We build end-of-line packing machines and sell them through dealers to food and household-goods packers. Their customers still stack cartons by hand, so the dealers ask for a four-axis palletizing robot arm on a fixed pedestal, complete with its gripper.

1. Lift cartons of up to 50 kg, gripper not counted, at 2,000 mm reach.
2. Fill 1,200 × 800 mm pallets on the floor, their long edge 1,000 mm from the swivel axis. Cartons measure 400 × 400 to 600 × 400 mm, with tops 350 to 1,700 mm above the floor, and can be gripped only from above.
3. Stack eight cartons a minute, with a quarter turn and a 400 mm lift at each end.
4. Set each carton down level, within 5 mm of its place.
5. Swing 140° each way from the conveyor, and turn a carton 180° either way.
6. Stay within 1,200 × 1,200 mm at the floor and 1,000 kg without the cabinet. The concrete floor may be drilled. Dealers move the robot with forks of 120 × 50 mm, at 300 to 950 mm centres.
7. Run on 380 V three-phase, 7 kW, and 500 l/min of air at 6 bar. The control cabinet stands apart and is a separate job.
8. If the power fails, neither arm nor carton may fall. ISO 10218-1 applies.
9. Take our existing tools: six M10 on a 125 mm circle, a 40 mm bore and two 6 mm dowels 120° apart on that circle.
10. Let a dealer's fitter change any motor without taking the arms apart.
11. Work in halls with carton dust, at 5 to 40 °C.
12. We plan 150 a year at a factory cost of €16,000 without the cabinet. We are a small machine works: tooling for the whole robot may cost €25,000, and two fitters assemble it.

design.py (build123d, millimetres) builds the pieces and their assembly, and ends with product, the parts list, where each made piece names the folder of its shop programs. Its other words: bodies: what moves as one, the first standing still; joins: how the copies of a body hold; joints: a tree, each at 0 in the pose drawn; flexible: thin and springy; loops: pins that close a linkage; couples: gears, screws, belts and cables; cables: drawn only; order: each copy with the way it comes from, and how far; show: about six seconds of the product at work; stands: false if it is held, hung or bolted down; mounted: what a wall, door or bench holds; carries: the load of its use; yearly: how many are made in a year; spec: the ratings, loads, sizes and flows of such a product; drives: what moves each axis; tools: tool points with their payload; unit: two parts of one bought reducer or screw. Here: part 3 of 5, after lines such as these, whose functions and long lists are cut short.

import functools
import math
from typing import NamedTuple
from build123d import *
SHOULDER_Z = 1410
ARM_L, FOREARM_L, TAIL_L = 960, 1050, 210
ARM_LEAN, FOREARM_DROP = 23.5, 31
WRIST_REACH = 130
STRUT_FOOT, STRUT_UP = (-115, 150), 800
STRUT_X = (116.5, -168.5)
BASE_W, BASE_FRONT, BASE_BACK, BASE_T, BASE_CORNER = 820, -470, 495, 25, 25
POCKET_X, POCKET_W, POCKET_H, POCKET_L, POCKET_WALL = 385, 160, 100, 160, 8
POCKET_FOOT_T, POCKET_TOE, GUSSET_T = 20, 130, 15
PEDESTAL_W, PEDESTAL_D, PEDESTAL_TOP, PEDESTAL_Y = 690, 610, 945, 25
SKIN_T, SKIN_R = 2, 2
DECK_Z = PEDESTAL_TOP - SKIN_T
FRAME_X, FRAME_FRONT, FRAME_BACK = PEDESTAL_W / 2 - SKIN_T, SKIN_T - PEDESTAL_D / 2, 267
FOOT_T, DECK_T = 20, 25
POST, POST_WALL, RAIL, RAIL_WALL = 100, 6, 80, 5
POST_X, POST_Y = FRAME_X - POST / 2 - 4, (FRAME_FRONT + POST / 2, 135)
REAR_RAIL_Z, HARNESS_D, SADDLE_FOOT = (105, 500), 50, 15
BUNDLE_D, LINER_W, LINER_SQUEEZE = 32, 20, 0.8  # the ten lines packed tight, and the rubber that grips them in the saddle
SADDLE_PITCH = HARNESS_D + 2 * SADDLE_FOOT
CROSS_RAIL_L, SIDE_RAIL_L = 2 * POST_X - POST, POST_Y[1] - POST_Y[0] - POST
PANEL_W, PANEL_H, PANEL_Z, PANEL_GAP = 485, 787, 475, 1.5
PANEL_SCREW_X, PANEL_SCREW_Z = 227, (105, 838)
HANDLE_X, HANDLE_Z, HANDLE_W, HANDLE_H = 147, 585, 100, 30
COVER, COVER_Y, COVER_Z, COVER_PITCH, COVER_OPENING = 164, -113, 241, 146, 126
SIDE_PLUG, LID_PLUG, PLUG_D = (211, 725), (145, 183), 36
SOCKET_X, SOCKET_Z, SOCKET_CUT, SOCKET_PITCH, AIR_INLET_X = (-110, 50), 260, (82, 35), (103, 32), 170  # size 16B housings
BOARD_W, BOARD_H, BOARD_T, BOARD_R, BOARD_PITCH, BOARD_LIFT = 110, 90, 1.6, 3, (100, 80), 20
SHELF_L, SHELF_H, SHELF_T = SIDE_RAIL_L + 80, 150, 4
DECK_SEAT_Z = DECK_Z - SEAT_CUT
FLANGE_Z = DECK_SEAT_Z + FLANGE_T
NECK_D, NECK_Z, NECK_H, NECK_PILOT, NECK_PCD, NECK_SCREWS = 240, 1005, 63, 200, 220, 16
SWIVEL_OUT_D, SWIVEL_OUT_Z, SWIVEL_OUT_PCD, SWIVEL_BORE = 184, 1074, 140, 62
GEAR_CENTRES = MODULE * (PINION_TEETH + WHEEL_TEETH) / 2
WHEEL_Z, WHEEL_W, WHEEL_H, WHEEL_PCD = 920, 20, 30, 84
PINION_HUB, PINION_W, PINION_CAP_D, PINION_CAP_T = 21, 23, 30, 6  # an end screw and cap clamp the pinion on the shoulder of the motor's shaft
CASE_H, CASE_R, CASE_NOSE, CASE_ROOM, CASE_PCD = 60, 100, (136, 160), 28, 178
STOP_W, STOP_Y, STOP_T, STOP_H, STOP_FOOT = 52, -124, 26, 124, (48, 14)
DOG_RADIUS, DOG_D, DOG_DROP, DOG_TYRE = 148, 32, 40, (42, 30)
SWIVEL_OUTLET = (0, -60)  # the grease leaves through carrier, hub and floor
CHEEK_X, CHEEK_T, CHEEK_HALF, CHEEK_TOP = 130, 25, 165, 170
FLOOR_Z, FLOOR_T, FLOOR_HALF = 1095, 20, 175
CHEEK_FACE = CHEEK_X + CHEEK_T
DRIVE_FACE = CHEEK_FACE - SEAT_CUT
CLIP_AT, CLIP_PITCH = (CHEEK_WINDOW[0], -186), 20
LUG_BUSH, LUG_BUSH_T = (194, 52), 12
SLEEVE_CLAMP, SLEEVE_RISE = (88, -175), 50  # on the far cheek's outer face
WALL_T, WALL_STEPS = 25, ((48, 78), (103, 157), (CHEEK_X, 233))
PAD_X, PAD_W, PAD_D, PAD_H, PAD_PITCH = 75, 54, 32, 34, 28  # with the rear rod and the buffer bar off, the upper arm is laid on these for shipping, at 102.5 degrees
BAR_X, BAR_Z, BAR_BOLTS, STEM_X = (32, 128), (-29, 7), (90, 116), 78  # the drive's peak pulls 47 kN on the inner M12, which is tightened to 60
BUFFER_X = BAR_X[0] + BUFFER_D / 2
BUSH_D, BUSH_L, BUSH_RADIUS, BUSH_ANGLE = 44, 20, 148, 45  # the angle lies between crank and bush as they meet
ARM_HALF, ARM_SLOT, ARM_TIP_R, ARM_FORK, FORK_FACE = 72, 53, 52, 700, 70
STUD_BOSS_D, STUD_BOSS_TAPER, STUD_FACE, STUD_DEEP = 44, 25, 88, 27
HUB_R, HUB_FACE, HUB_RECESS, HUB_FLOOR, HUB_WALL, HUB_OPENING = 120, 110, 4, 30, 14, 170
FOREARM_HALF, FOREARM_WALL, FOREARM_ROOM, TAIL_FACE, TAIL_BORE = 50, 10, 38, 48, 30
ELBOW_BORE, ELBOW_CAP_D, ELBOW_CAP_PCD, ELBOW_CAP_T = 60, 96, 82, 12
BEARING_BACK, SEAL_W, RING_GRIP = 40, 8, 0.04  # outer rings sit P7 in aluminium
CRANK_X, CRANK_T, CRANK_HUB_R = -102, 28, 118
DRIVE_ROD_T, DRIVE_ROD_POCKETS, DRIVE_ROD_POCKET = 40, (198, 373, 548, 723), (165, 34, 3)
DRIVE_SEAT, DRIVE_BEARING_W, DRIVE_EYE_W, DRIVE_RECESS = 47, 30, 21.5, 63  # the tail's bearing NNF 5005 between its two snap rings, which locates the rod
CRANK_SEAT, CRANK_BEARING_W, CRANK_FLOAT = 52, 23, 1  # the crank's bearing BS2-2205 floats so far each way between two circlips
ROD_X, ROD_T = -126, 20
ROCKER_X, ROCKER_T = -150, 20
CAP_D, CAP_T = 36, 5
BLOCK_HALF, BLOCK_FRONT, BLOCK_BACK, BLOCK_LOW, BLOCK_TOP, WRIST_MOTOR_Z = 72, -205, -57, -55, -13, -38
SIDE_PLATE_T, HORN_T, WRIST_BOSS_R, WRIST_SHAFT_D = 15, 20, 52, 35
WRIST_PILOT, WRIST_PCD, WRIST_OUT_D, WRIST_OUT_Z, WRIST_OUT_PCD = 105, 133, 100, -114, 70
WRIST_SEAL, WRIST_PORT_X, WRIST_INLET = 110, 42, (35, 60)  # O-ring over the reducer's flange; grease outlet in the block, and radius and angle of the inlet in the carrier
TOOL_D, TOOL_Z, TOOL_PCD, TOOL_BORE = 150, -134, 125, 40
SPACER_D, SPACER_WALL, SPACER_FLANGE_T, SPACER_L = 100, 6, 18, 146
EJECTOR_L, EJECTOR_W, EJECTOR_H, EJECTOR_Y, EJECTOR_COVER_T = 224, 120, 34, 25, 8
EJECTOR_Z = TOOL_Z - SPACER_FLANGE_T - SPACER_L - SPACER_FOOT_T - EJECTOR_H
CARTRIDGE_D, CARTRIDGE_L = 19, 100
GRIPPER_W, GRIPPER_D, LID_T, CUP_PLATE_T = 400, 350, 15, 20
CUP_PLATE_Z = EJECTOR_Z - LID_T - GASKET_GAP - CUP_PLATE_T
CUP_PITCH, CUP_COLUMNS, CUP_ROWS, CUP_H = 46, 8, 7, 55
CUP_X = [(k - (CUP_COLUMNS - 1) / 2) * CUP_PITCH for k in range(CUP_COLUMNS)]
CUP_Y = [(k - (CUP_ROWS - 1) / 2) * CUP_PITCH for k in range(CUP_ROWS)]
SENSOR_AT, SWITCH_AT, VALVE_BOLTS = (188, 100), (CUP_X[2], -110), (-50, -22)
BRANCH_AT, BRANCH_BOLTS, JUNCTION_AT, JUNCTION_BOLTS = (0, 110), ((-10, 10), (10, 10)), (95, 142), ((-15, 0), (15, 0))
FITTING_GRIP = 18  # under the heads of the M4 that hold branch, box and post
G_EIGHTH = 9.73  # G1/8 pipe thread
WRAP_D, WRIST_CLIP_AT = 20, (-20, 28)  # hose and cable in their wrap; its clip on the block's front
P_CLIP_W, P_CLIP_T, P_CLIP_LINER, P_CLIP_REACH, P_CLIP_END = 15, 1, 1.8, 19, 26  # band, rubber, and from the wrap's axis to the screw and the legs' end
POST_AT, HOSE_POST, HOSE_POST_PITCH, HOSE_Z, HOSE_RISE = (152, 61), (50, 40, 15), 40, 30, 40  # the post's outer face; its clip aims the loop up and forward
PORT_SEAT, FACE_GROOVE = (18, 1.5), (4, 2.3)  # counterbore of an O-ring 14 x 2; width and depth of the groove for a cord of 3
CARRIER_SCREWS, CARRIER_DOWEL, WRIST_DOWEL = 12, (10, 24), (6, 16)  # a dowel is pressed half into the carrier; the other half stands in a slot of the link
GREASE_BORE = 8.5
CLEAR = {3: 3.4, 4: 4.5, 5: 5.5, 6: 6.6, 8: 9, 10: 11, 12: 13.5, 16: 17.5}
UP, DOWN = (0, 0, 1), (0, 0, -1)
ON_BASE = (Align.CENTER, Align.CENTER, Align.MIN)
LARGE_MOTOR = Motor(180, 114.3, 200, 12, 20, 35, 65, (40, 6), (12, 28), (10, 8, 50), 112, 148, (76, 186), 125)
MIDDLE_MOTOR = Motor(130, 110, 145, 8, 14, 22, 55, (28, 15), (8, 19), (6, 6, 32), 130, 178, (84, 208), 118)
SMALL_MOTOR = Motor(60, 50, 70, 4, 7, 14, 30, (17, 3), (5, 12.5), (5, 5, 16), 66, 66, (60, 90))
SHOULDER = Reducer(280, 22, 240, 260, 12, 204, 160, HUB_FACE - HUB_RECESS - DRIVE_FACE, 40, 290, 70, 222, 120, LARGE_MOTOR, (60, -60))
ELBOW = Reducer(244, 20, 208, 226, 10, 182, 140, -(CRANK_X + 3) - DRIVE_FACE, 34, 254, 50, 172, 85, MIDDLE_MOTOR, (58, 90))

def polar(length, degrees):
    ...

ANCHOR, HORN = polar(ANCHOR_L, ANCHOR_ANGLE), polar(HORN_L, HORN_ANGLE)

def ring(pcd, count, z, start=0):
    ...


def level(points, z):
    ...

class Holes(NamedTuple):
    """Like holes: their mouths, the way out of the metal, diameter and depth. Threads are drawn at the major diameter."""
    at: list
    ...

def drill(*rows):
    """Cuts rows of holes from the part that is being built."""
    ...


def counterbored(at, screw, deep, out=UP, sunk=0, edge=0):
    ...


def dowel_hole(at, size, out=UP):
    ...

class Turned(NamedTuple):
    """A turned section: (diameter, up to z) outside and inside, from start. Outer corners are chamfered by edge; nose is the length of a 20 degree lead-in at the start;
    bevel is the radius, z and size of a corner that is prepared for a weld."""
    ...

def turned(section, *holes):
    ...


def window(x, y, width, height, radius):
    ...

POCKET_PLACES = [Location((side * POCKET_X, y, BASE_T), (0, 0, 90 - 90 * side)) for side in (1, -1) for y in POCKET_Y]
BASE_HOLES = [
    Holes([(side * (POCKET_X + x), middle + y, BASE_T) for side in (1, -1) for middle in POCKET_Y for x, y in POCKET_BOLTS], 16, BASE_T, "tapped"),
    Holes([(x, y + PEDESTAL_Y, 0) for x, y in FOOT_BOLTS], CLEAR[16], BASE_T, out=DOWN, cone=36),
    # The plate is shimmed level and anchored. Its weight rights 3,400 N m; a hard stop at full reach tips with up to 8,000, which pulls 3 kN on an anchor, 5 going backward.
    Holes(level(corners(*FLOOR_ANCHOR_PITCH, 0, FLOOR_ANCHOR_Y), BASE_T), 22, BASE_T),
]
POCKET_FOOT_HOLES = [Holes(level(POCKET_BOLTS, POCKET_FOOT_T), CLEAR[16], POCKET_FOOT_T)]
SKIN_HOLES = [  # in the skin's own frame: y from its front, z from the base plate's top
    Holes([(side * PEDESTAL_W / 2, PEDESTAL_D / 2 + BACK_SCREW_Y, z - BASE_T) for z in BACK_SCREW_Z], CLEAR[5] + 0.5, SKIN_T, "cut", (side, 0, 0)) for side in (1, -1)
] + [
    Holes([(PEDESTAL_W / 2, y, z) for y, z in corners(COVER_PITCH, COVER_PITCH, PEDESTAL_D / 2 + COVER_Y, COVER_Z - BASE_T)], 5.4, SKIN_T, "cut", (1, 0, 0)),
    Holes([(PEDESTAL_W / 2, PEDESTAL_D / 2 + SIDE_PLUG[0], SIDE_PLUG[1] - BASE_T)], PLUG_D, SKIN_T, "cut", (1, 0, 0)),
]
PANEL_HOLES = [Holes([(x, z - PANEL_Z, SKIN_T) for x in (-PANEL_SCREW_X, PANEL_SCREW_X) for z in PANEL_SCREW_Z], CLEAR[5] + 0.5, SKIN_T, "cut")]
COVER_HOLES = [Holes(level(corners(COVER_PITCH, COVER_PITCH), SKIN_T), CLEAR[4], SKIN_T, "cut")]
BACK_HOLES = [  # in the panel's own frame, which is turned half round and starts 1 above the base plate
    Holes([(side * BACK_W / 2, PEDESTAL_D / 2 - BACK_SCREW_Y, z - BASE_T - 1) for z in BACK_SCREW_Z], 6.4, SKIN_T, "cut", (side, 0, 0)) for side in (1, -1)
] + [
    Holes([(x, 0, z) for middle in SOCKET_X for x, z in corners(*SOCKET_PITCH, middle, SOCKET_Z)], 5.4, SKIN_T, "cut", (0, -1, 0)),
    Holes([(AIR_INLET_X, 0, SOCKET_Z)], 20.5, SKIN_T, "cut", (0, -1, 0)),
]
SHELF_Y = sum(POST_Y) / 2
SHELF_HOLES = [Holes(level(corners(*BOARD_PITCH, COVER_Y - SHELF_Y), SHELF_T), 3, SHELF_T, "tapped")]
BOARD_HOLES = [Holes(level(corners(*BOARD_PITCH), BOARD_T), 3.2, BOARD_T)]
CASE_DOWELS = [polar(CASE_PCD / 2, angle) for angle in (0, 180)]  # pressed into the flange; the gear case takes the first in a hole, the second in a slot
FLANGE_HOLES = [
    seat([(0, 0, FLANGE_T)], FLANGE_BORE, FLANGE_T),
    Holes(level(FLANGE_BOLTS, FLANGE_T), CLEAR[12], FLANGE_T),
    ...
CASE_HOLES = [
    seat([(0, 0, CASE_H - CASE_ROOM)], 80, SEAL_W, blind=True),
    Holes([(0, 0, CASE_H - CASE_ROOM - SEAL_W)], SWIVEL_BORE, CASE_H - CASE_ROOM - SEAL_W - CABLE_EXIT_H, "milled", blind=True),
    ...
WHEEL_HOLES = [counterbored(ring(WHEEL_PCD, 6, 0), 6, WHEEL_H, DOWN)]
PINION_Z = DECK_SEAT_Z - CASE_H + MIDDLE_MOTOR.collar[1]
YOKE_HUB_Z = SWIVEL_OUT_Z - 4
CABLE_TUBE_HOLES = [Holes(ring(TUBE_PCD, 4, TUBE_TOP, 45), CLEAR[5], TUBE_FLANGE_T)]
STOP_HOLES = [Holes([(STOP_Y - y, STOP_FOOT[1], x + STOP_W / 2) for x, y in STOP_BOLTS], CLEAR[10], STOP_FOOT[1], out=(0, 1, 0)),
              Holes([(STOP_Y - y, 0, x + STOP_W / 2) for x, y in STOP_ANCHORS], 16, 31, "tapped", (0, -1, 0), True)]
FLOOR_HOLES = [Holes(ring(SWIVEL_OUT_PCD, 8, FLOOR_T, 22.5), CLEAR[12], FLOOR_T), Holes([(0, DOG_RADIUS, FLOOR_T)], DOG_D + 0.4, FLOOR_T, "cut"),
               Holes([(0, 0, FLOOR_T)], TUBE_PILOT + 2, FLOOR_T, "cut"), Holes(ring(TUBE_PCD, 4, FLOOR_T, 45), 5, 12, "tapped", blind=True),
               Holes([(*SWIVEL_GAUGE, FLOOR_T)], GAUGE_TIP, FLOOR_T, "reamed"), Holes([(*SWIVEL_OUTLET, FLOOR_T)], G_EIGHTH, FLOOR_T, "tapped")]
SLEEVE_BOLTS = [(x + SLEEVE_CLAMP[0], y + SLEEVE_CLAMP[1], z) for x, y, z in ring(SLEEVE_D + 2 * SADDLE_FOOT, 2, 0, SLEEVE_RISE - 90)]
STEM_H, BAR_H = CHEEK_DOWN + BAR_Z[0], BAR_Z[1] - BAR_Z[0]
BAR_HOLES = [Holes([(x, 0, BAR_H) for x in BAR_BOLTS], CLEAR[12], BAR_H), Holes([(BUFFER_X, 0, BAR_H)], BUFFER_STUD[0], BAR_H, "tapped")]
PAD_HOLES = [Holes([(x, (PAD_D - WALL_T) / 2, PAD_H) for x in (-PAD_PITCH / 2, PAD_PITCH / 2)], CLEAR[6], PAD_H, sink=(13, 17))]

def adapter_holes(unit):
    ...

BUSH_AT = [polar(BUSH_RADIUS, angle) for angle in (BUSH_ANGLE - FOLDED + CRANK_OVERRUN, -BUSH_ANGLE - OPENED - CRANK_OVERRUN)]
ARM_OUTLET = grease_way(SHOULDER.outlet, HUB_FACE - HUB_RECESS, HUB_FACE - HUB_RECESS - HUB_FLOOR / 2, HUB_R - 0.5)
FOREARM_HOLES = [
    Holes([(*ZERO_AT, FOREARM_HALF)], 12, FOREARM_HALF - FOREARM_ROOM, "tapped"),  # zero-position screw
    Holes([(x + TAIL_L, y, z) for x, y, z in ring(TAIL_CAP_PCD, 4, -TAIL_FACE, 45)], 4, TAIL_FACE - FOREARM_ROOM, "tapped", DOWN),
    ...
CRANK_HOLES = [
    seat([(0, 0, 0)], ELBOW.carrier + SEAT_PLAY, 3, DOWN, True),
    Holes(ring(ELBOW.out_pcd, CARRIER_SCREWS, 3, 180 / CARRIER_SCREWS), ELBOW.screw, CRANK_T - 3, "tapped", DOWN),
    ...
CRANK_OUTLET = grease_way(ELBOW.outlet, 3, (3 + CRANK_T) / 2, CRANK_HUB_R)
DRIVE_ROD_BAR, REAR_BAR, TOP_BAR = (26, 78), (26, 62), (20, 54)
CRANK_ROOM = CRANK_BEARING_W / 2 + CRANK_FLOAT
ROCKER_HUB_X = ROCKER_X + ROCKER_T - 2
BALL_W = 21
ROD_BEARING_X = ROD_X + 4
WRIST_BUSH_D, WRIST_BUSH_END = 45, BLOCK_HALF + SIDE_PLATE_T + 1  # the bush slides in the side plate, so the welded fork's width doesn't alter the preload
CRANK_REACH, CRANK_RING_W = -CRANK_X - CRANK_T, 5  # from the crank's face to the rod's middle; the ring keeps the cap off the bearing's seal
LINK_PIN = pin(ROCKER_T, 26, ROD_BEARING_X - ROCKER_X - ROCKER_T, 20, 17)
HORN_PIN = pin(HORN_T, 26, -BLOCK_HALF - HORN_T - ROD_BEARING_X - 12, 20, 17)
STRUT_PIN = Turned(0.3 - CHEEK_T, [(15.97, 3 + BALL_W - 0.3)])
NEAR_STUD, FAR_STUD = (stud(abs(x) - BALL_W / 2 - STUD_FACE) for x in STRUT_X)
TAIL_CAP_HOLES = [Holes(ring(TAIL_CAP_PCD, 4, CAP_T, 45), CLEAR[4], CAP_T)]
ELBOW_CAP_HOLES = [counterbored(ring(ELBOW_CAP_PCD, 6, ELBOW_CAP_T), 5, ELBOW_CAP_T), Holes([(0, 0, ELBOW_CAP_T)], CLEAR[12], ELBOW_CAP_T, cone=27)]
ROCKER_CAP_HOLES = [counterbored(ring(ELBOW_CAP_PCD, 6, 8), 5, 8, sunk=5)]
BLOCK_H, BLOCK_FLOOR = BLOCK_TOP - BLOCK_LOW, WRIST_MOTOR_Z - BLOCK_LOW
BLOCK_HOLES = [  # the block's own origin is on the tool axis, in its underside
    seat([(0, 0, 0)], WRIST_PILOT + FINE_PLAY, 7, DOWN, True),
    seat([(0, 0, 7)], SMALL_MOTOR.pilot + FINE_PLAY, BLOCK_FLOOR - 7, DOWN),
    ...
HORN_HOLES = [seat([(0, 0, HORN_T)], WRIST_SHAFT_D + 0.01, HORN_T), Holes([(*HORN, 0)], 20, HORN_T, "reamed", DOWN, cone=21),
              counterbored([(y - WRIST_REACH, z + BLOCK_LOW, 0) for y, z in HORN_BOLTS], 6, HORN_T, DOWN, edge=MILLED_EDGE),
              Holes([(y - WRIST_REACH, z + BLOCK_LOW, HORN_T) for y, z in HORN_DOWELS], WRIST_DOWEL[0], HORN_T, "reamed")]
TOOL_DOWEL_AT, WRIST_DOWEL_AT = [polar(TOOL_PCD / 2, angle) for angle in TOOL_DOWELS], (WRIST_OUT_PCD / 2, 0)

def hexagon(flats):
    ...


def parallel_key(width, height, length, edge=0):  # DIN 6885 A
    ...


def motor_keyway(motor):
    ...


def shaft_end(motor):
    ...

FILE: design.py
def motor_rotor(motor):
    collar, collar_l = motor.collar
    with BuildPart() as rotor:
        add(turned(Turned(-motor.shaft_l, [(motor.shaft, -collar_l), (collar, motor.flange + 0.2), (0.56 * motor.frame, motor.stator - 6.2), (motor.shaft, motor.body + 8)]), shaft_end(motor)))
        add(motor_keyway(motor) * parallel_key(*motor.key), mode=Mode.SUBTRACT)
    return rotor.part


PLUG_DROP, PLUG_NOSE = 68, 42


def motor_brake(motor):
    """The rear housing with the brake, and the angled power plug."""
    radius, middle = motor.frame / 2 - 2, (motor.stator + motor.body) / 2
    with BuildPart() as brake:
        add(turned(Turned(motor.stator, [(2 * radius, motor.body)], [(motor.shaft + 0.1, motor.body)], 3)))
        with Locations(Location((0, 4 - radius, middle), (90, 0, 0))):
            Box(40, 30, 22, align=ON_BASE)
            Cylinder(15, PLUG_DROP + 20, align=ON_BASE)
            with Locations((0, 0, 30)):
                Cylinder(18, 24, align=ON_BASE)
        with Locations(Location((0, -motor.frame / 2 - PLUG_DROP, middle), (0, 90, 0))):
            Cylinder(12, PLUG_NOSE, align=ON_BASE)
    return brake.part


def motor_encoder(motor):
    diameter, top = motor.cap
    with BuildPart() as cap:
        if motor.body > motor.stator:
            add(turned(Turned(motor.body, [(diameter, top)], [(motor.shaft + 0.1, motor.body + 9), (0, top)], 4)))
            with Locations(Location((0, 6 - diameter / 2, (motor.body + top) / 2), (90, 0, 0))):
                Box(28, 26, 30, align=ON_BASE)
                Cylinder(11, motor.frame / 2 + 2, align=ON_BASE)
        else:
            extrude(Pos(0, 0, motor.body) * window(0, 0, diameter, diameter, 6), top - motor.body, dir=UP)
            chamfer(cap.faces().sort_by(Axis.Z)[-1].edges(), 1.5)
            with Locations(*ring(motor.pcd + 7, 4, motor.body, 45)):
                Cylinder(8, top, align=ON_BASE, mode=Mode.SUBTRACT)
            with Locations((0, 0, motor.body)):
                Cylinder(motor.shaft / 2 + 0.05, 9, align=ON_BASE, mode=Mode.SUBTRACT)
    return cap.part


def make_lifting_eye():
    """Part of the large motor; it stands on z = 0."""
    with BuildPart() as eye:
        Cylinder(10, 6, align=ON_BASE)
        with Locations(Location((0, 0, 21), (90, 0, 0))):
            Torus(14, 4)
    return eye.part


def draw_bolt(motor, face, tip):
    return counterbored([(0, 0, tip)], motor.end[0], face - motor.shaft_l - tip, DOWN)


def input_gear(motor, face, tip):
    """The reducer's input, bored and keyed for the motor whose flange is at z = face. A bolt from its tip draws the bore's floor against the shaft's end."""
    width, height, _ = motor.key
    floor, mouth = face - motor.shaft_l, face - motor.collar[1] - 2
    with BuildPart() as gear:
        add(turned(Turned(tip, [(motor.shaft + INPUT_WALL, mouth)], [(0, floor), (motor.shaft + 0.02, mouth)]), draw_bolt(motor, face, tip)))
        with Locations((0, 0, floor)):
            Box(motor_keyway(motor).position.X + height + 0.3, width + 0.02, mouth - floor, align=(Align.MIN, Align.CENTER, Align.MIN), mode=Mode.SUBTRACT)
    return gear.part


INPUT_WALL, INPUT_PLAY, INPUT_TIP, WRIST_INPUT_TIP = 16, 1, -20, -30  # the input gear runs clear of the carrier
SEAL_CORD, SEAL_DEPTH = 3, 2.4


def reducer_case(unit):
    """Flange and pin ring; its rib runs between the carrier's two main bearings."""
    groove = unit.flange_t + 3
    with BuildPart() as case:
        add(turned(Turned(unit.out_z + 12, [(unit.pilot - 0.02, 0), (unit.flange, unit.flange_t), (unit.pilot - 0.02, groove), (unit.pilot - 2 * SEAL_DEPTH, groove + 4), (unit.pilot - 0.02, unit.back_z - 2)],
                          [(unit.carrier + 0.1, -18), (unit.carrier - 12, 10), (unit.carrier + 0.1, unit.back_z - 2)], 0.3)))
        drill(Holes(ring(unit.pcd, 12, unit.flange_t, 15), CLEAR[unit.screw], unit.flange_t))
    return case.part


def carrier_holes(unit):
    return counterbored(ring(unit.out_pcd, CARRIER_SCREWS, unit.back_z, 180 / CARRIER_SCREWS), unit.screw, unit.back_z - unit.out_z, sunk=13)


def through_gearing(port, back, face):
    """The grease's way past discs and bearings to the hole in the output face, as one bore"""
    return Holes([(*polar(*port), back)], GREASE_BORE, back - face)


def reducer_carrier(unit):
    return turned(Turned(unit.out_z, [(unit.carrier - 0.02, -18.05), (unit.carrier - 12.1, 10.05), (unit.carrier - 0.02, unit.back_z)],
                         [(0, INPUT_TIP - INPUT_PLAY), (unit.motor.shaft + INPUT_WALL + 2 * INPUT_PLAY, unit.back_z)]),
                  carrier_holes(unit), dowel_hole((unit.out_pcd / 2, 0, unit.out_z), CARRIER_DOWEL, DOWN), through_gearing(unit.outlet, unit.back_z, unit.out_z))


def reducer_input(unit):
    return input_gear(unit.motor, unit.motor_z, INPUT_TIP)


NECK_HOLES = Holes(ring(NECK_PCD, NECK_SCREWS, NECK_H, 180 / NECK_SCREWS), CLEAR[10], NECK_H)
SWIVEL_OUT_HOLES = Holes(ring(SWIVEL_OUT_PCD, 8, SWIVEL_OUT_Z - NECK_Z, 22.5), 12, 24, "tapped", blind=True)
SWIVEL_IN_Z = WHEEL_Z + WHEEL_H - NECK_Z
SWIVEL_IN_HOLES = Holes(ring(WHEEL_PCD, 6, SWIVEL_IN_Z), 6, 16, "tapped", DOWN, True)
WRIST_CASE_HOLES = Holes(ring(WRIST_PCD, 12, -12, 15), CLEAR[6], 12, out=DOWN)
WRIST_OUT_HOLES = Holes(ring(WRIST_OUT_PCD, 6, WRIST_OUT_Z - BLOCK_LOW, 30), 8, 16, "tapped", DOWN, True)


def make_swivel_reducer_case():
    return turned(Turned(-20, [(NECK_PILOT - 0.02, 0), (NECK_D, NECK_H)], [(SWIVEL_OUT_D + 0.1, 8), (SWIVEL_OUT_D - 12, 36), (SWIVEL_OUT_D + 0.1, NECK_H)]), NECK_HOLES)


def make_swivel_reducer_carrier():
    top = SWIVEL_OUT_Z - NECK_Z
    return turned(Turned(-18, [(SWIVEL_OUT_D - 0.02, 7.95), (SWIVEL_OUT_D - 12.1, 36.05), (SWIVEL_OUT_D - 0.02, top)], [(100.1, 0), (110.1, 20.1), (SWIVEL_BORE, top)]),
                  SWIVEL_OUT_HOLES, dowel_hole((SWIVEL_OUT_PCD / 2, 0, top), CARRIER_DOWEL), Holes([(*SWIVEL_OUTLET, top)], GREASE_BORE, top + 18))


def make_swivel_reducer_input():
    return turned(Turned(SWIVEL_IN_Z, [(100, 0.05), (110, 20)], [(70, SWIVEL_IN_Z + 4), (SWIVEL_BORE, 20)]), SWIVEL_IN_HOLES)


def make_wrist_reducer_case():
    return turned(Turned(-50, [(120, -12), (145, 0), (WRIST_PILOT - 0.02, 6)], [(WRIST_OUT_D + 0.1, -32), (WRIST_OUT_D - 8, -16), (WRIST_OUT_D + 0.1, 0), (WRIST_OUT_D - 8, 6)]), WRIST_CASE_HOLES)

def make_wrist_reducer_carrier():
    return turned(Turned(WRIST_OUT_Z - BLOCK_LOW, [(WRIST_OUT_D - 0.02, -55), (122, -50.2), (WRIST_OUT_D - 0.02, -32.05), (WRIST_OUT_D - 8.1, -15.95), (WRIST_OUT_D - 0.02, -0.1)],
                         [(0, WRIST_INPUT_TIP - INPUT_PLAY), (SMALL_MOTOR.shaft + INPUT_WALL + 2 * INPUT_PLAY, -0.1)]),
                  WRIST_OUT_HOLES, dowel_hole((*WRIST_DOWEL_AT, WRIST_OUT_Z - BLOCK_LOW), WRIST_DOWEL, DOWN), through_gearing(WRIST_INLET, 0, WRIST_OUT_Z - BLOCK_LOW))


def make_wrist_reducer_input():
    return input_gear(SMALL_MOTOR, BLOCK_FLOOR, WRIST_INPUT_TIP)


# ---------------------------------------------------------------- Struts and gripper fittings, bought

ARM_ANGLE = 90 - ARM_LEAN
STRUT_WAY = Vector(polar(STRUT_UP, ARM_ANGLE)) - Vector(STRUT_FOOT)
STRUT_L, STRUT_SHUT, STRUT_STROKE = STRUT_WAY.length, 600, 200
EYE_L, EYE_THREAD = 64, 28  # rod end M16


def make_strut_tube():
    """Along z, from the lower pin."""
    return turned(Turned(EYE_L - 22, [(16, EYE_L + 8), (22, 90), (42, 516)], [(0, 100), (34, 120 + STRUT_STROKE), (20.1, 516)], 1.5))


def make_strut_rod():
    """Along z, to the upper pin at z = 0."""
    return turned(Turned(100 - STRUT_SHUT, [(33.9, 120 - STRUT_SHUT), (20, -EYE_L - 18), (28, -EYE_L - 8), (16, 22 - EYE_L)]))


def make_rod_end():
    with BuildPart() as body:
        with Locations(Rot(90, 0, 0)):
            Cylinder(19, 15)
        fillet(body.edges().filter_by(GeomType.CIRCLE), 2.2)
        with Locations((0, 0, -EYE_L)):
            Cylinder(11, EYE_L - 16.6, align=ON_BASE)
        extrude(Pos(0, 0, -EYE_L) * hexagon(22.1), 8, dir=UP)
        with Locations((0, 0, -EYE_L)):
            Cylinder(8, EYE_THREAD, align=ON_BASE, mode=Mode.SUBTRACT)
        Sphere(14.32, mode=Mode.SUBTRACT)
    return body.part


def make_rod_end_ball():
    with BuildPart() as ball:
        Sphere(14.29)
        Box(30, BALL_W, 30, mode=Mode.INTERSECT)
        with Locations(Rot(90, 0, 0)):
            Cylinder(8, BALL_W, mode=Mode.SUBTRACT)
    return ball.part


def make_cup_fitting():
    with BuildPart() as fitting:
        add(turned(Turned(-17, [(10, -10), (22, -5), (G_EIGHTH, 7.5)], [(4, 7.5)])))
        extrude(hexagon(17) - window(0, 0, 6, 6, 2.5), 5, dir=DOWN)
    return fitting.part


def make_cup():
    outside = [(9, -10), (13, -14), (20.5, -20), (20.5, -26), (15, -30), (20.5, -34), (20.5, -40), (15, -44), (20.5, -CUP_H + 3), (20.5, -CUP_H)]
    inside = [(19, -CUP_H), (12.5, -44), (18.5, -37), (12.5, -30), (18.5, -23), (11, -17), (5, -17), (5, -10)]
    with BuildPart() as cup:
        with BuildSketch(Plane.XZ) as section:
            with BuildLine():
                Polyline(*outside, *inside, close=True)
            make_face()
            fillet(section.vertices().group_by(Axis.X)[-1].sort_by(Axis.Y)[2:], 3.5)
        revolve(axis=Axis.Z)
    return cup.part


def make_cartridge():
    """A three-stage ejector along z: nozzle at the foot, suction ports in its waist, exhaust at the top."""
    port = CUP_X[5] - EJECTOR_L / 2 + CARTRIDGE_L
    with BuildPart() as cartridge:
        add(turned(Turned(0, [(CARTRIDGE_D - 0.05, port - 18), (15, port + 18), (CARTRIDGE_D - 0.05, CARTRIDGE_L)], [(8, 12), (2, 24), (6, port + 10), (11, CARTRIDGE_L)])))
        with Locations(Location((0, 0, port), (90, 0, 0)), Location((0, 0, port), (0, 90, 0))):
            Cylinder(2.5, 20, mode=Mode.SUBTRACT)
    return cartridge.part


VALVE_T = 30


COIL_CORE = Location((4, 90, VALVE_T / 2), (-90, 0, 0))


def make_valve_body():
    """Its outlet is at the origin, on the face z = 0 that seats on the ejector housing; y is up. The three necks take cable, supply and pilot air."""
    with BuildPart() as valve:
        extrude(window(-22, 40, 80, 100, 3), VALVE_T, dir=UP)
        extrude(window(-25, 114, 32, 64, 5), VALVE_T, dir=UP)
        extrude(Pos(0, 0, VALVE_T - 2) * window(-32, 52, 44, 50, 2), 2, dir=UP, mode=Mode.SUBTRACT)
        with Locations(*[Location((x, y, VALVE_T / 2), (0, -90, 0)) for x, y in ((-62, 40), (-62, 72), (-41, 108))]):
            Cylinder(9, 22, align=ON_BASE)
        add(COIL_CORE * turned(Turned(0, [(9, 52), (14, 56)], edge=0)))
        drill(Holes([(x, 0, VALVE_T) for x in VALVE_BOLTS], CLEAR[5], VALVE_T), Holes([(0, 0, 0)], 9, VALVE_T / 2 + 4, "milled", DOWN),
              Holes([(0, 76, VALVE_T / 2)], 8, 76, "milled", (0, 1, 0)), Holes([(-84, 72, VALVE_T / 2)], 12, 16, "milled", (-1, 0, 0)), Holes([(-84, 72, VALVE_T / 2)], 9, 84, "milled", (-1, 0, 0)))
    return valve.part


def make_valve_coil():
    with BuildPart() as coil:
        extrude(Pos(0, 0, 2) * window(4, 116, 26, 52, 4), VALVE_T - 4, dir=UP)
        with Locations(COIL_CORE):
            Cylinder(4.5, 52, align=ON_BASE, mode=Mode.SUBTRACT)
    return coil.part


def necked_block(length, width, height, necks, bolts):
    """A screw-on housing on z = 0 with necks (way along x, y, diameter, length) on its ends."""
    with BuildPart() as block:
        extrude(window(0, 0, length, width, 1), height, dir=UP)
        for way, y, d, reach in necks:
            with Locations(Location((way * length / 2, y, height / 2), (0, way * 90, 0))):
                Cylinder(d / 2, reach, align=ON_BASE)
        drill(counterbored(level(bolts, height), 4, height, sunk=height - FITTING_GRIP))
    return block.part


def make_air_branch():
    return necked_block(40, 40, 22, ((1, -8, 20, 14), (-1, -8, 20, 14), (-1, 11, 12, 14)), BRANCH_BOLTS)


def make_junction_box():
    return necked_block(60, 24, 22, [(way, y, 9, 8) for way in (1, -1) for y in (-6, 6)], JUNCTION_BOLTS)


def make_vacuum_switch():
    with BuildPart() as switch:
        add(turned(Turned(-8, [(G_EIGHTH, 0), (14, 6)], [(4, 4), (0, 6)])))
        extrude(Pos(0, 0, 6) * window(0, 0, 30, 30, 3), 26, dir=UP)
    return switch.part


def make_carton_sensor():
    """An M12 photoelectric sensor with its lock nut and angled plug; the lid's top is z = 0."""
    with BuildPart() as sensor:
        add(turned(Turned(-62, [(12, 30), (18, 70)])))
        extrude(hexagon(17), 5, dir=UP)
        with Locations(Location((0, 0, 22), (90, 0, 0))):
            Cylinder(7, 26, align=ON_BASE)
    return sensor.part



def side(y, z, angle=0, x=0):
    """A side plane: its z is the robot's x, its x runs at angle above the robot's y."""
    return Plane(origin=(x, y, z), x_dir=(0, *polar(1, angle)), z_dir=(1, 0, 0)).location


def facing(origin, out, x_dir):
    return Plane(origin=origin, x_dir=x_dir, z_dir=out).location


def lift(z):
    return Pos(0, 0, z)


def flip(z):
    """At z, looking down."""
    return Location((0, 0, z), (180, 0, 0))


def heads(frame, holes, rise=0):
    return [frame * place for place in holes.places(rise)]


PEDESTAL = Pos(0, PEDESTAL_Y, 0)
SKIN = PEDESTAL * Pos(0, -PEDESTAL_D / 2, BASE_T)
BACK = PEDESTAL * Location((0, PEDESTAL_D / 2, BASE_T + 1), (0, 0, 180))
PANEL = PEDESTAL * facing((0, FRAME_FRONT, PANEL_Z), (0, -1, 0), (1, 0, 0))
SERVICE = PEDESTAL * side(COVER_Y, COVER_Z, x=PEDESTAL_W / 2)
SHELF = PEDESTAL * side(SHELF_Y, COVER_Z, x=POST_X - POST / 2 - SHELF_T)
BOARD = PEDESTAL * side(COVER_Y, COVER_Z, x=POST_X - POST / 2 + BOARD_LIFT)
SOCKETS = [BACK * facing((x, 0, SOCKET_Z), (0, -1, 0), (1, 0, 0)) for x in SOCKET_X]
SADDLE = PEDESTAL * facing((0, POST_Y[1] - RAIL / 2, REAR_RAIL_Z[1]), (0, -1, 0), (1, 0, 0))
EARTH = PEDESTAL * facing((SADDLE_PITCH / 2, POST_Y[1] - RAIL / 2, REAR_RAIL_Z[0]), (0, -1, 0), UP)
SWIVEL_FLANGE, GEAR_CASE = lift(DECK_SEAT_Z), lift(DECK_SEAT_Z - CASE_H)
SWIVEL_MOTOR = GEAR_CASE * Pos(0, GEAR_CENTRES) * flip(0)
PINION_TOP = Pos(0, GEAR_CENTRES, PINION_Z + PINION_HUB + PINION_W)
STOP = facing((STOP_W / 2, STOP_Y, FLANGE_Z), (-1, 0, 0), (0, -1, 0))

YOKE = side(0, SHOULDER_Z)
NEAR_DRIVE = YOKE * lift(DRIVE_FACE)
FAR_DRIVE = YOKE * Location((0, 0, -DRIVE_FACE), (0, 180, 0))
NEAR_MOTOR, FAR_MOTOR = NEAR_DRIVE * lift(SHOULDER.motor_z), FAR_DRIVE * lift(ELBOW.motor_z)
CLIPS = [YOKE * Location((*CLIP_AT, way * CHEEK_FACE), (0, 90 - 90 * way, 0)) for way in (1, -1)]
SLEEVE_SADDLE = YOKE * Location((*SLEEVE_CLAMP, 0), (0, 0, SLEEVE_RISE - 90)) * flip(-CHEEK_FACE)
LUG = YOKE * Pos(*LUG_BUSH, -CHEEK_X)
FRONT_WALL = facing((0, WALL_T - CHEEK_HALF, FLOOR_Z + FLOOR_T), (0, -1, 0), (1, 0, 0))
REAR_WALL = facing((0, CHEEK_HALF, FLOOR_Z + FLOOR_T), (0, -1, 0), (1, 0, 0))
BAR = Pos(0, CHEEK_HALF - WALL_T / 2, SHOULDER_Z + BAR_Z[0])
PADS = [Pos(x, WALL_T - CHEEK_HALF - PAD_D / 2, FLOOR_Z + FLOOR_T + WALL_STEPS[1][1]) for x in (-PAD_X, PAD_X)]

ARM = YOKE * Rot(0, 0, ARM_ANGLE)
CRANK = YOKE * Rot(0, 0, FOREARM_DROP)
ROCKER = YOKE * Pos(*polar(ARM_L, ARM_ANGLE))
FOREARM = ROCKER * Rot(0, 0, FOREARM_DROP)
WRIST = ROCKER * Pos(*polar(-FOREARM_L, FOREARM_DROP))
ARM_END = ARM * Pos(ARM_L, 0)
TAIL, TIP = FOREARM * Pos(TAIL_L, 0), FOREARM * Pos(-FOREARM_L, 0)
BUSHES = [ARM * Pos(*at) * flip(-ARM_HALF) for at in BUSH_AT]
CRANK_END = CRANK * Pos(TAIL_L, 0)
DRIVE_ROD = YOKE * Pos(*polar(TAIL_L, FOREARM_DROP)) * Rot(0, 0, ARM_ANGLE) * Pos(ARM_L, 0) * Rot(0, 0, 180)
REAR_ROD = ROCKER * Pos(*ANCHOR) * Rot(0, 0, ARM_ANGLE + 180)
TOP_ROD = WRIST * Pos(*HORN) * Rot(0, 0, FOREARM_DROP)
REAR_EYES = [REAR_ROD * Pos(x, 0) for x in (0, ARM_L)]
TOP_EYES = [TOP_ROD * Pos(x, 0) for x in (0, FOREARM_L)]
ANCHOR_PIN = YOKE * Pos(*ANCHOR, -CHEEK_X)
ROCKER_PINS = [ROCKER * Pos(*at, ROCKER_X + ROCKER_T) for at in (ANCHOR, HORN)]
HORN_PIN_FRAME = WRIST * Pos(*HORN) * flip(-BLOCK_HALF - HORN_T)
STRUT_PINS = [YOKE * Pos(*STRUT_FOOT) * flip(z) for z in (CHEEK_X, -CHEEK_FACE)]
STUDS = [ARM * Pos(STRUT_UP, 0) * way for way in (lift(STUD_FACE), flip(-STUD_FACE))]
STRUT_DIR = Vector(0, STRUT_WAY.X, STRUT_WAY.Y).normalized()
STRUT_FEET = [facing((x, STRUT_FOOT[0], SHOULDER_Z + STRUT_FOOT[1]), STRUT_DIR, STRUT_DIR.cross(Vector(1, 0, 0))) for x in STRUT_X]
STRUT_HEADS = [foot * lift(STRUT_L) for foot in STRUT_FEET]

TOOL = Pos(WRIST.position - Vector(0, WRIST_REACH, 0))
BLOCK = TOOL * lift(BLOCK_LOW)
WRIST_MOTOR = TOOL * lift(WRIST_MOTOR_Z)
SIDE_PLATE, HORN_PLATE = WRIST * lift(BLOCK_HALF), WRIST * lift(-BLOCK_HALF - HORN_T)
SPACER_TOP = TOOL * lift(TOOL_Z - SPACER_FLANGE_T)
EJECTOR = TOOL * lift(EJECTOR_Z)
SPACER_BASE = EJECTOR * lift(EJECTOR_H)
EJECTOR_ENDS = [EJECTOR * facing((way * EJECTOR_L / 2, 0, EJECTOR_H / 2), (way, 0, 0), (0, way, 0)) for way in (1, -1)]
VALVE = EJECTOR * facing((0, -EJECTOR_W / 2, EJECTOR_H / 2), (0, -1, 0), (1, 0, 0))
MANIFOLD = EJECTOR * lift(-LID_T)
CUPS = [TOOL * Pos(x, y, CUP_PLATE_Z) for x in CUP_X for y in CUP_Y]
POST_FRAME = EJECTOR * facing((POST_AT[0] - HOSE_POST[2], POST_AT[1], 0), (1, 0, 0), (0, 1, 0))
HOSE_CLIPS = [BLOCK * facing((WRIST_CLIP_AT[0], BLOCK_FRONT + WRIST_REACH, WRIST_CLIP_AT[1]), (0, -1, 0), (-1, 0, 0)),
              POST_FRAME * Location((0, HOSE_Z, HOSE_POST[2]), (0, 0, 270 - HOSE_RISE))]

TOP_TIES, REAR_TIES, TIE_PAIR = (220, 440, 660, 880), (170, 380, 590, 800), 16  # along each rod
HORN_TIES, HORN_EDGE = (140, 195), -197.3


def ties(frame, stations, edge):
    return [frame * Location((x, edge, ROD_X + ROD_T / 2), (0, 90, 0)) for x in stations]


def in_pairs(stations):
    return [x + way * TIE_PAIR / 2 for x in stations for way in (-1, 1)]


def pair(frame, z):
    """Two like parts that face each other across z = 0."""
    return [frame * lift(z), frame * flip(-z)]


LINK_END, HORN_END, STRUT_END = (section.outside[-1][1] + 0.3 for section in (LINK_PIN, HORN_PIN, STRUT_PIN))
PIN_CAPS = {
    "turret": [ANCHOR_PIN * lift(LINK_END), ANCHOR_PIN * flip(-CHEEK_T), *[p * flip(-CHEEK_T) for p in STRUT_PINS]],
    "crank": [CRANK_END * lift(CRANK_BEARING_W / 2 + CRANK_RING_W)],
    "forearm": [TAIL * lift(TAIL_FACE)],
    "rocker": [p * end for p in ROCKER_PINS for end in (lift(LINK_END), flip(-ROCKER_T))],
    "wrist": [HORN_PIN_FRAME * lift(HORN_END), HORN_PIN_FRAME * flip(-HORN_T)],
}
STRUT_CAPS = [p * lift(STRUT_END) for p in STRUT_PINS] + [p * lift(section.outside[-1][1] + 0.3) for p, section in zip(STUDS, (NEAR_STUD, FAR_STUD))]
WRIST_CAPS = [WRIST * lift(WRIST_BUSH_END), HORN_PLATE * flip(0)]

# Where each copy stands, body by body
PLACES = {
    "base": {
        "Base plate": [Location()],
        "Pocket foot": POCKET_PLACES,
        "Pocket tube": [p * Location((POCKET_W / 2, POCKET_L / 2, POCKET_FOOT_T + POCKET_H / 2), (90, 0, 0)) for p in POCKET_PLACES],
        "Pocket gusset": [p * Location((0, GUSSET_T / 2, POCKET_FOOT_T), (90, 0, 0)) for p in POCKET_PLACES],
        "Pocket washer": [h for p in POCKET_PLACES for h in heads(p, POCKET_FOOT_HOLES[0])],
        "Pocket screw": [h for p in POCKET_PLACES for h in heads(p, POCKET_FOOT_HOLES[0], 3)],
        "Foot plate": [PEDESTAL * lift(BASE_T)],
        "Post": [PEDESTAL * Location((x, y, BASE_T + FOOT_T), (0, 0, turn)) for x in (POST_X, -POST_X) for y, turn in zip(POST_Y, (0, 180))],
        "Cross rail": [PEDESTAL * Location((0, y, z), (0, 0, turn)) * Rot(0, 90, 0) * lift(-CROSS_RAIL_L / 2)
                       for y, turn, heights in ((FRAME_FRONT + RAIL / 2, 0, PANEL_SCREW_Z), (POST_Y[1], 180, REAR_RAIL_Z)) for z in heights],
        "Side rail": [PEDESTAL * Location((x, POST_Y[1] - POST / 2, PANEL_SCREW_Z[1]), (90, 0, 180)) for x in (POST_X, -POST_X)],
        "Deck plate": [PEDESTAL * lift(DECK_Z - DECK_T)],
        "Board shelf": [SHELF],
        "Foot screw": BASE_HOLES[1].places(),
        "Clamp liner": [SADDLE * Location((0, LINER_W / 2, 0), (90, 0, 0))],
        "Cable clamp": [SADDLE],
        "Clamp screw": [SADDLE * Pos(at) for at in ring(SADDLE_PITCH, 2, 2)],
        "Earth terminal": [EARTH],
        "Earth washer": [EARTH * lift(1)],
        "Earth screw": [EARTH * lift(1.6)],
        "Skin": [SKIN],
        "Lid": [PEDESTAL * lift(DECK_Z)],
        "Access panel": [PANEL],
        "Panel screw": heads(PANEL, PANEL_HOLES[0]),
        "Handle": [PANEL * Pos(x, HANDLE_Z - PANEL_Z, SKIN_T) for x in (-HANDLE_X, HANDLE_X)],
        "Service cover": [SERVICE],
        "Cover nut": [h * flip(-SKIN_T) for h in heads(SKIN, SKIN_HOLES[2])],
        "Cover screw": heads(SERVICE, COVER_HOLES[0]),
        "Side plug": heads(SKIN, SKIN_HOLES[3]),
        "Lid plug": [PEDESTAL * Pos(*LID_PLUG, PEDESTAL_TOP)],
        "Back panel": [BACK],
        "Back nut": [h * flip(-SKIN_T) for row in BACK_HOLES[:2] for h in heads(BACK, row)],
        "Back screw": [h for row in SKIN_HOLES[:2] for h in heads(SKIN, row)],
        "Power socket": SOCKETS[:1],
        "Signal socket": SOCKETS[1:],
        "Socket nut": [h * flip(-SKIN_T) for h in heads(BACK, BACK_HOLES[2])],
        "Socket screw": heads(BACK, BACK_HOLES[2], 4),
        "Air inlet": heads(BACK, BACK_HOLES[3]),
        "Inlet nut": [h * flip(-SKIN_T) for h in heads(BACK, BACK_HOLES[3])],
        "Standoff": heads(SHELF, SHELF_HOLES[0]),
        "Brake board": [BOARD],
        "Board screw": heads(BOARD, BOARD_HOLES[0]),
        "Swivel flange": [SWIVEL_FLANGE],
        "Flange screw": heads(SWIVEL_FLANGE, FLANGE_HOLES[1]),
        "Swivel ring": [lift(FLANGE_Z)],
        "Swivel stop": [STOP],
        "Stop screw": heads(STOP, STOP_HOLES[0]),
        "Stop anchor screw": heads(SWIVEL_FLANGE, FLANGE_HOLES[-1]),
        "Swivel reducer case": [lift(NECK_Z)],
        "Neck screw": heads(lift(NECK_Z), NECK_HOLES),
        "Gear case": [GEAR_CASE],
        "Case dowel": [Pos(*at, DECK_SEAT_Z - 12) for at in CASE_DOWELS],
        "Case screw": heads(GEAR_CASE, CASE_HOLES[6]),
        "Nose screw": heads(SWIVEL_FLANGE, FLANGE_HOLES[-3]),
        "Tube seal": [lift(DECK_SEAT_Z - CASE_ROOM - SEAL_W)],
        "Swivel motor stator": [SWIVEL_MOTOR],
        "Swivel motor brake": [SWIVEL_MOTOR],
        "Swivel motor encoder": [SWIVEL_MOTOR],
        "Swivel flange seal": [SWIVEL_MOTOR * lift(-FACE_GROOVE[1] / 2)],
        "Swivel motor screw": [SWIVEL_MOTOR * Pos(at) for at in ring(MIDDLE_MOTOR.pcd, 4, MIDDLE_MOTOR.flange, 45)],
        "Grease plug": heads(GEAR_CASE, CASE_HOLES[-1]),
    },
    "turret": {
        "Clamp screw": [YOKE * Pos(x, y) * flip(-CHEEK_FACE - 2) for x, y, _ in SLEEVE_BOLTS],
        "Swivel reducer carrier": [lift(NECK_Z)],
        "Yoke hub": [lift(YOKE_HUB_Z)],
        "Yoke floor": [lift(FLOOR_Z)],
        "Near cheek": [YOKE * lift(CHEEK_X)],
        "Far cheek": [YOKE * lift(-CHEEK_FACE)],
        "Front wall": [FRONT_WALL],
        "Rear wall": [REAR_WALL],
        "Buffer bar": [BAR],
        "Bar screw": heads(BAR, BAR_HOLES[0]),
        "Arm buffer": [BAR * Pos(BUFFER_X, 0) * way for way in (lift(BAR_H), flip(0))],
        "Carrier dowel": [Pos(SWIVEL_OUT_PCD / 2, 0, SWIVEL_OUT_Z - CARRIER_DOWEL[1] / 2)],
        "Yoke screw": heads(lift(FLOOR_Z), FLOOR_HOLES[0]),
        "Swivel dog": [Pos(0, DOG_RADIUS, FLOOR_Z - DOG_DROP)],
        "Dog tyre": [Pos(0, DOG_RADIUS, FLOOR_Z - DOG_DROP)],
        "Cable tube": [Location()],
        "Tube screw": CABLE_TUBE_HOLES[0].places(),
        "Stop pad": PADS,
        "Pad washer": [h for pad in PADS for h in heads(pad, PAD_HOLES[0])],
        "Pad screw": [h for pad in PADS for h in heads(pad, PAD_HOLES[0], 1.6)],
        "Cable clip": CLIPS,
        "Clip screw": [clip * Pos(x, 0, 2) for clip in CLIPS for x in (-CLIP_PITCH / 2, CLIP_PITCH / 2)],
        "Sleeve clamp": [SLEEVE_SADDLE],
        "Lug bush": [LUG],
        "Lug screw": [LUG * lift(LUG_BUSH_T)],
        "Shoulder reducer case": [NEAR_DRIVE],
        "Shoulder O ring": [NEAR_DRIVE * lift(SHOULDER.flange_t + 5)],
        "Shoulder adapter": [NEAR_DRIVE],
        "Shoulder case screw": heads(NEAR_DRIVE, adapter_holes(SHOULDER)[0]),
        "Elbow reducer case": [FAR_DRIVE],
        "Elbow O ring": [FAR_DRIVE * lift(ELBOW.flange_t + 5)],
        "Elbow adapter": [FAR_DRIVE],
        "Elbow case screw": heads(FAR_DRIVE, adapter_holes(ELBOW)[0]),
        "Grease plug": heads(lift(FLOOR_Z), FLOOR_HOLES[-1]) + heads(NEAR_DRIVE, adapter_holes(SHOULDER)[2]) + heads(FAR_DRIVE, adapter_holes(ELBOW)[2]),
        "Shoulder motor stator": [NEAR_MOTOR],
        "Shoulder motor brake": [NEAR_MOTOR],
        "Shoulder motor encoder": [NEAR_MOTOR],
        "Shoulder flange seal": [NEAR_MOTOR * lift(-FACE_GROOVE[1] / 2)],
        "Shoulder motor screw": [NEAR_MOTOR * Pos(at) for at in ring(LARGE_MOTOR.pcd, 4, LARGE_MOTOR.flange, 45)],
        "Shoulder motor eye": [NEAR_MOTOR * Location((20, -LARGE_MOTOR.frame / 2, 45), (90, 0, 45))],
        "Elbow motor stator": [FAR_MOTOR],
        "Elbow motor brake": [FAR_MOTOR],
        "Elbow motor encoder": [FAR_MOTOR],
        "Elbow flange seal": [FAR_MOTOR * lift(-FACE_GROOVE[1] / 2)],
        "Elbow motor screw": [FAR_MOTOR * Pos(at) for at in ring(MIDDLE_MOTOR.pcd, 4, MIDDLE_MOTOR.flange, 45)],
        "Link bearing inner": [REAR_EYES[1] * lift(ROD_BEARING_X)],
        "Cheek pin": [ANCHOR_PIN],
        "Link ring": [ANCHOR_PIN * lift(LINK_END - 5)],
        "Pin cap": PIN_CAPS["turret"],
        "Pin screw": [p * lift(CAP_T) for p in PIN_CAPS["turret"]],
        "Strut pin": STRUT_PINS,
        "Strut washer": STRUT_PINS,
        "Strut cap": STRUT_CAPS[:2],
        "Strut screw": [p * lift(4) for p in STRUT_CAPS[:2]],
        "Rod end ball": [p * flip(0) for p in STRUT_FEET],
    },
    "swivel input": {
        "Swivel reducer input": [lift(NECK_Z)],
        "Swivel wheel": [lift(WHEEL_Z)],
        "Wheel screw": heads(lift(WHEEL_Z), WHEEL_HOLES[0]),
    },
    "swivel rotor": {
        "Swivel motor rotor": [SWIVEL_MOTOR],
        "Swivel key": [SWIVEL_MOTOR * motor_keyway(MIDDLE_MOTOR)],
        "Swivel pinion": [Pos(0, GEAR_CENTRES, PINION_Z)],
        "Pinion cap": [PINION_TOP],
        "Pinion screw": [PINION_TOP * lift(PINION_CAP_T)],
    },

    "upper arm": {
        "Shoulder reducer carrier": [NEAR_DRIVE * Rot(0, 0, ARM_ANGLE)],
        "Shoulder carrier screw": heads(NEAR_DRIVE * Rot(0, 0, ARM_ANGLE), carrier_holes(SHOULDER)),
        "Upper arm": [ARM],
        "Carrier seal": heads(ARM, ARM_OUTLET[0], PORT_SEAT[1] / 2),
        "Taper plug": heads(ARM, ARM_OUTLET[2], -1),
        "Carrier dowel": [ARM * Pos(SHOULDER.out_pcd / 2, 0, HUB_FACE - HUB_RECESS - CARRIER_DOWEL[1] / 2)],
        "Crank buffer": BUSHES,
        "Buffer screw": [p * lift(BUSH_L) for p in BUSHES],
        "Elbow spacer": [FOREARM * lift(20 - BEARING_BACK)],
        "Elbow bearing cone": pair(FOREARM, BEARING_BACK - 21.75),
        "Elbow shaft": [ARM_END],
        "Elbow sleeve": [ARM_END * flip(-BEARING_BACK)],
        "Elbow cap": [ARM_END * lift(FORK_FACE)],
        "Elbow cap screw": heads(ARM_END * lift(FORK_FACE), ELBOW_CAP_HOLES[0]),
        "Elbow shaft screw": [ARM_END * lift(FORK_FACE + ELBOW_CAP_T)],
        "Rocker sleeve": [ARM_END * lift(ROCKER_HUB_X + 12)],
        "Retainer": [ARM_END * flip(ROCKER_HUB_X)],
        "Retainer screw": [ARM_END * flip(ROCKER_HUB_X - 10)],
        "Rocker bearing inner": [ROCKER * lift(ROCKER_HUB_X + z) for z in (0, 40)],
        "Near stud": STUDS[:1],
        "Far stud": STUDS[1:],
        "Strut cap": STRUT_CAPS[2:],
        "Strut screw": [p * lift(4) for p in STRUT_CAPS[2:]],
        "Rod end ball": STRUT_HEADS,
    },
    "shoulder rotor": {
        "Shoulder reducer input": [NEAR_DRIVE],
        "Shoulder motor rotor": [NEAR_MOTOR],
        "Shoulder key": [NEAR_MOTOR * motor_keyway(LARGE_MOTOR)],
        "Shoulder input screw": heads(NEAR_DRIVE, draw_bolt(LARGE_MOTOR, SHOULDER.motor_z, INPUT_TIP)),
    },
    "crank": {
        "Elbow reducer carrier": [FAR_DRIVE * Rot(0, 0, -FOREARM_DROP)],
        "Elbow carrier screw": heads(FAR_DRIVE * Rot(0, 0, -FOREARM_DROP), carrier_holes(ELBOW)),
        "Crank": [CRANK * lift(CRANK_X)],
        "Crank pin": [CRANK_END * lift(CRANK_X + CRANK_T)],
        "Crank screw": heads(CRANK * lift(CRANK_X), CRANK_HOLES[4]),
        "Carrier dowel": [CRANK * Pos(-ELBOW.out_pcd / 2, 0, CRANK_X + 3 - CARRIER_DOWEL[1] / 2)],
        "Carrier seal": heads(CRANK * lift(CRANK_X), CRANK_OUTLET[0], PORT_SEAT[1] / 2),
        "Taper plug": heads(CRANK * lift(CRANK_X), CRANK_OUTLET[2], -0.5),
        "Crank ring": [CRANK_END * lift(CRANK_BEARING_W / 2)],
        "Crank bearing inner": [CRANK_END],
        "Pin cap": PIN_CAPS["crank"],
        "Pin screw": [p * lift(CAP_T) for p in PIN_CAPS["crank"]],
    },
    "elbow rotor": {
        "Elbow reducer input": [FAR_DRIVE],
        "Elbow motor rotor": [FAR_MOTOR],
        "Elbow key": [FAR_MOTOR * motor_keyway(MIDDLE_MOTOR)],
        "Elbow input screw": heads(FAR_DRIVE, draw_bolt(MIDDLE_MOTOR, ELBOW.motor_z, INPUT_TIP)),
    },
    "drive rod": {
        "Drive rod": [DRIVE_ROD * lift(-DRIVE_ROD_T / 2)],
        "Drive bearing outer": [DRIVE_ROD],
        "Drive snap ring": pair(DRIVE_ROD, DRIVE_EYE_W / 2),
        "Crank bearing outer": [DRIVE_ROD * Pos(ARM_L, 0)],
        "Crank circlip": pair(DRIVE_ROD * Pos(ARM_L, 0), CRANK_ROOM),
    },
    "forearm": {
        "Drive bearing inner": [TAIL],
        "Forearm": [FOREARM],
        "Zero screw": heads(FOREARM, FOREARM_HOLES[0]),
        "Elbow bearing cup": pair(FOREARM, BEARING_BACK - 21.75),
        "Elbow seal": [p * flip(0) for p in pair(FOREARM, FOREARM_HALF - 1)],
        "Tail pin": [TAIL],
        "Tail sleeve": [TAIL * lift(-TAIL_FACE)],
        "Pin cap": PIN_CAPS["forearm"],
        "Tail cap": [TAIL * flip(-TAIL_FACE)],
        "Tail cap screw": heads(TAIL * flip(-TAIL_FACE), TAIL_CAP_HOLES[0]),
        "Pin screw": pair(TAIL, TAIL_FACE + CAP_T),
        "Wrist bearing cup": pair(TIP, BEARING_BACK - 18.25),
        "Wrist seal": [p * flip(0) for p in pair(TIP, FOREARM_HALF - 1)],
    },
    "rocker": {
        "Rocker bearing outer": [ROCKER * lift(ROCKER_HUB_X + z) for z in (0, 40)],
        "Rocker hub": [ROCKER * lift(ROCKER_HUB_X)],
        "Rocker": [ROCKER * lift(ROCKER_X)],
        "Rocker cap": [ROCKER * flip(ROCKER_X)],
        "Rocker screw": heads(ROCKER * flip(ROCKER_X), ROCKER_CAP_HOLES[0]),
        "Link bearing inner": [eye * lift(ROD_BEARING_X) for eye in (REAR_EYES[0], TOP_EYES[1])],
        "Link pin": ROCKER_PINS,
        "Link ring": [p * lift(LINK_END - 5) for p in ROCKER_PINS],
        "Pin cap": PIN_CAPS["rocker"],
        "Link screw": [p * lift(CAP_T) for p in PIN_CAPS["rocker"]],
    },
    "rear rod": {
        "Rear rod": [REAR_ROD * lift(ROD_X)],
        "Link bearing outer": [eye * lift(ROD_BEARING_X) for eye in REAR_EYES],
        "Link circlip": [eye * lift(ROD_BEARING_X + 12) for eye in REAR_EYES],
        "Rear tie": ties(REAR_ROD, in_pairs(REAR_TIES), REAR_BAR[1]),
    },
    "top rod": {
        "Top rod": [TOP_ROD * lift(ROD_X)],
        "Link bearing outer": [eye * lift(ROD_BEARING_X) for eye in TOP_EYES],
        "Link circlip": [eye * lift(ROD_BEARING_X + 12) for eye in TOP_EYES],
        "Top tie": ties(TOP_ROD, in_pairs(TOP_TIES), TOP_BAR[1]),
    },
    "wrist": {
        "Link bearing inner": [TOP_EYES[0] * lift(ROD_BEARING_X)],
        "Horn pin": [HORN_PIN_FRAME],
        "Link ring": [HORN_PIN_FRAME * lift(HORN_END - 5)],
        "Pin cap": PIN_CAPS["wrist"],
        "Link screw": [p * lift(CAP_T) for p in PIN_CAPS["wrist"]],
        "Wrist spacer": [TIP * lift(17 - BEARING_BACK)],
        "Wrist bearing cone": pair(TIP, BEARING_BACK - 18.25),
        "Wrist shaft": [WRIST],
        "Wrist sleeve": [WRIST * flip(-BEARING_BACK)],
        "Wrist bush": [WRIST * lift(BEARING_BACK)],
        "Wrist cap": WRIST_CAPS,
        "Wrist shaft screw": [p * lift(6) for p in WRIST_CAPS],
        "Wrist block": [BLOCK],
        "Wrist plate": [SIDE_PLATE],
        "Wrist horn": [HORN_PLATE],
        "Horn screw": heads(HORN_PLATE, HORN_HOLES[2]),
        "Wrist dowel": heads(HORN_PLATE, HORN_HOLES[3], -WRIST_DOWEL[1] / 2),
        "Hose clip": HOSE_CLIPS[:1],
        "Hose clip screw": [HOSE_CLIPS[0] * Pos(P_CLIP_REACH, 0, 2 * P_CLIP_T)],
        "Wrist reducer case": [BLOCK],
        "Wrist O ring": [BLOCK * lift(FACE_GROOVE[1] / 2)],
        "Wrist case screw": heads(BLOCK, WRIST_CASE_HOLES),
        "Grease plug": heads(BLOCK, BLOCK_HOLES[-1]),
        "Wrist motor stator": [WRIST_MOTOR],
        "Wrist motor encoder": [WRIST_MOTOR],
        "Wrist motor screw": [WRIST_MOTOR * Pos(at) for at in ring(SMALL_MOTOR.pcd, 4, SMALL_MOTOR.flange, 45)],
        "Horn tie": [HORN_PLATE * Pos(HORN_EDGE, z, HORN_T / 2) * Rot(0, 0, 90) * Rot(0, 90, 0) for z in HORN_TIES],
    },
    "near strut": {
        "Strut tube": STRUT_FEET[:1],
        "Rod end": [STRUT_FEET[0] * flip(0)],
        "Jam nut": [STRUT_FEET[0] * lift(EYE_L)],
    },
    "far strut": {
        "Strut tube": STRUT_FEET[1:],
        "Rod end": [STRUT_FEET[1] * flip(0)],
        "Jam nut": [STRUT_FEET[1] * lift(EYE_L)],
    },
    "near strut rod": {
        "Strut rod": STRUT_HEADS[:1],
        "Rod end": STRUT_HEADS[:1],
        "Jam nut": [STRUT_HEADS[0] * flip(-EYE_L)],
    },
    "far strut rod": {
        "Strut rod": STRUT_HEADS[1:],
        "Rod end": STRUT_HEADS[1:],
        "Jam nut": [STRUT_HEADS[1] * flip(-EYE_L)],
    },
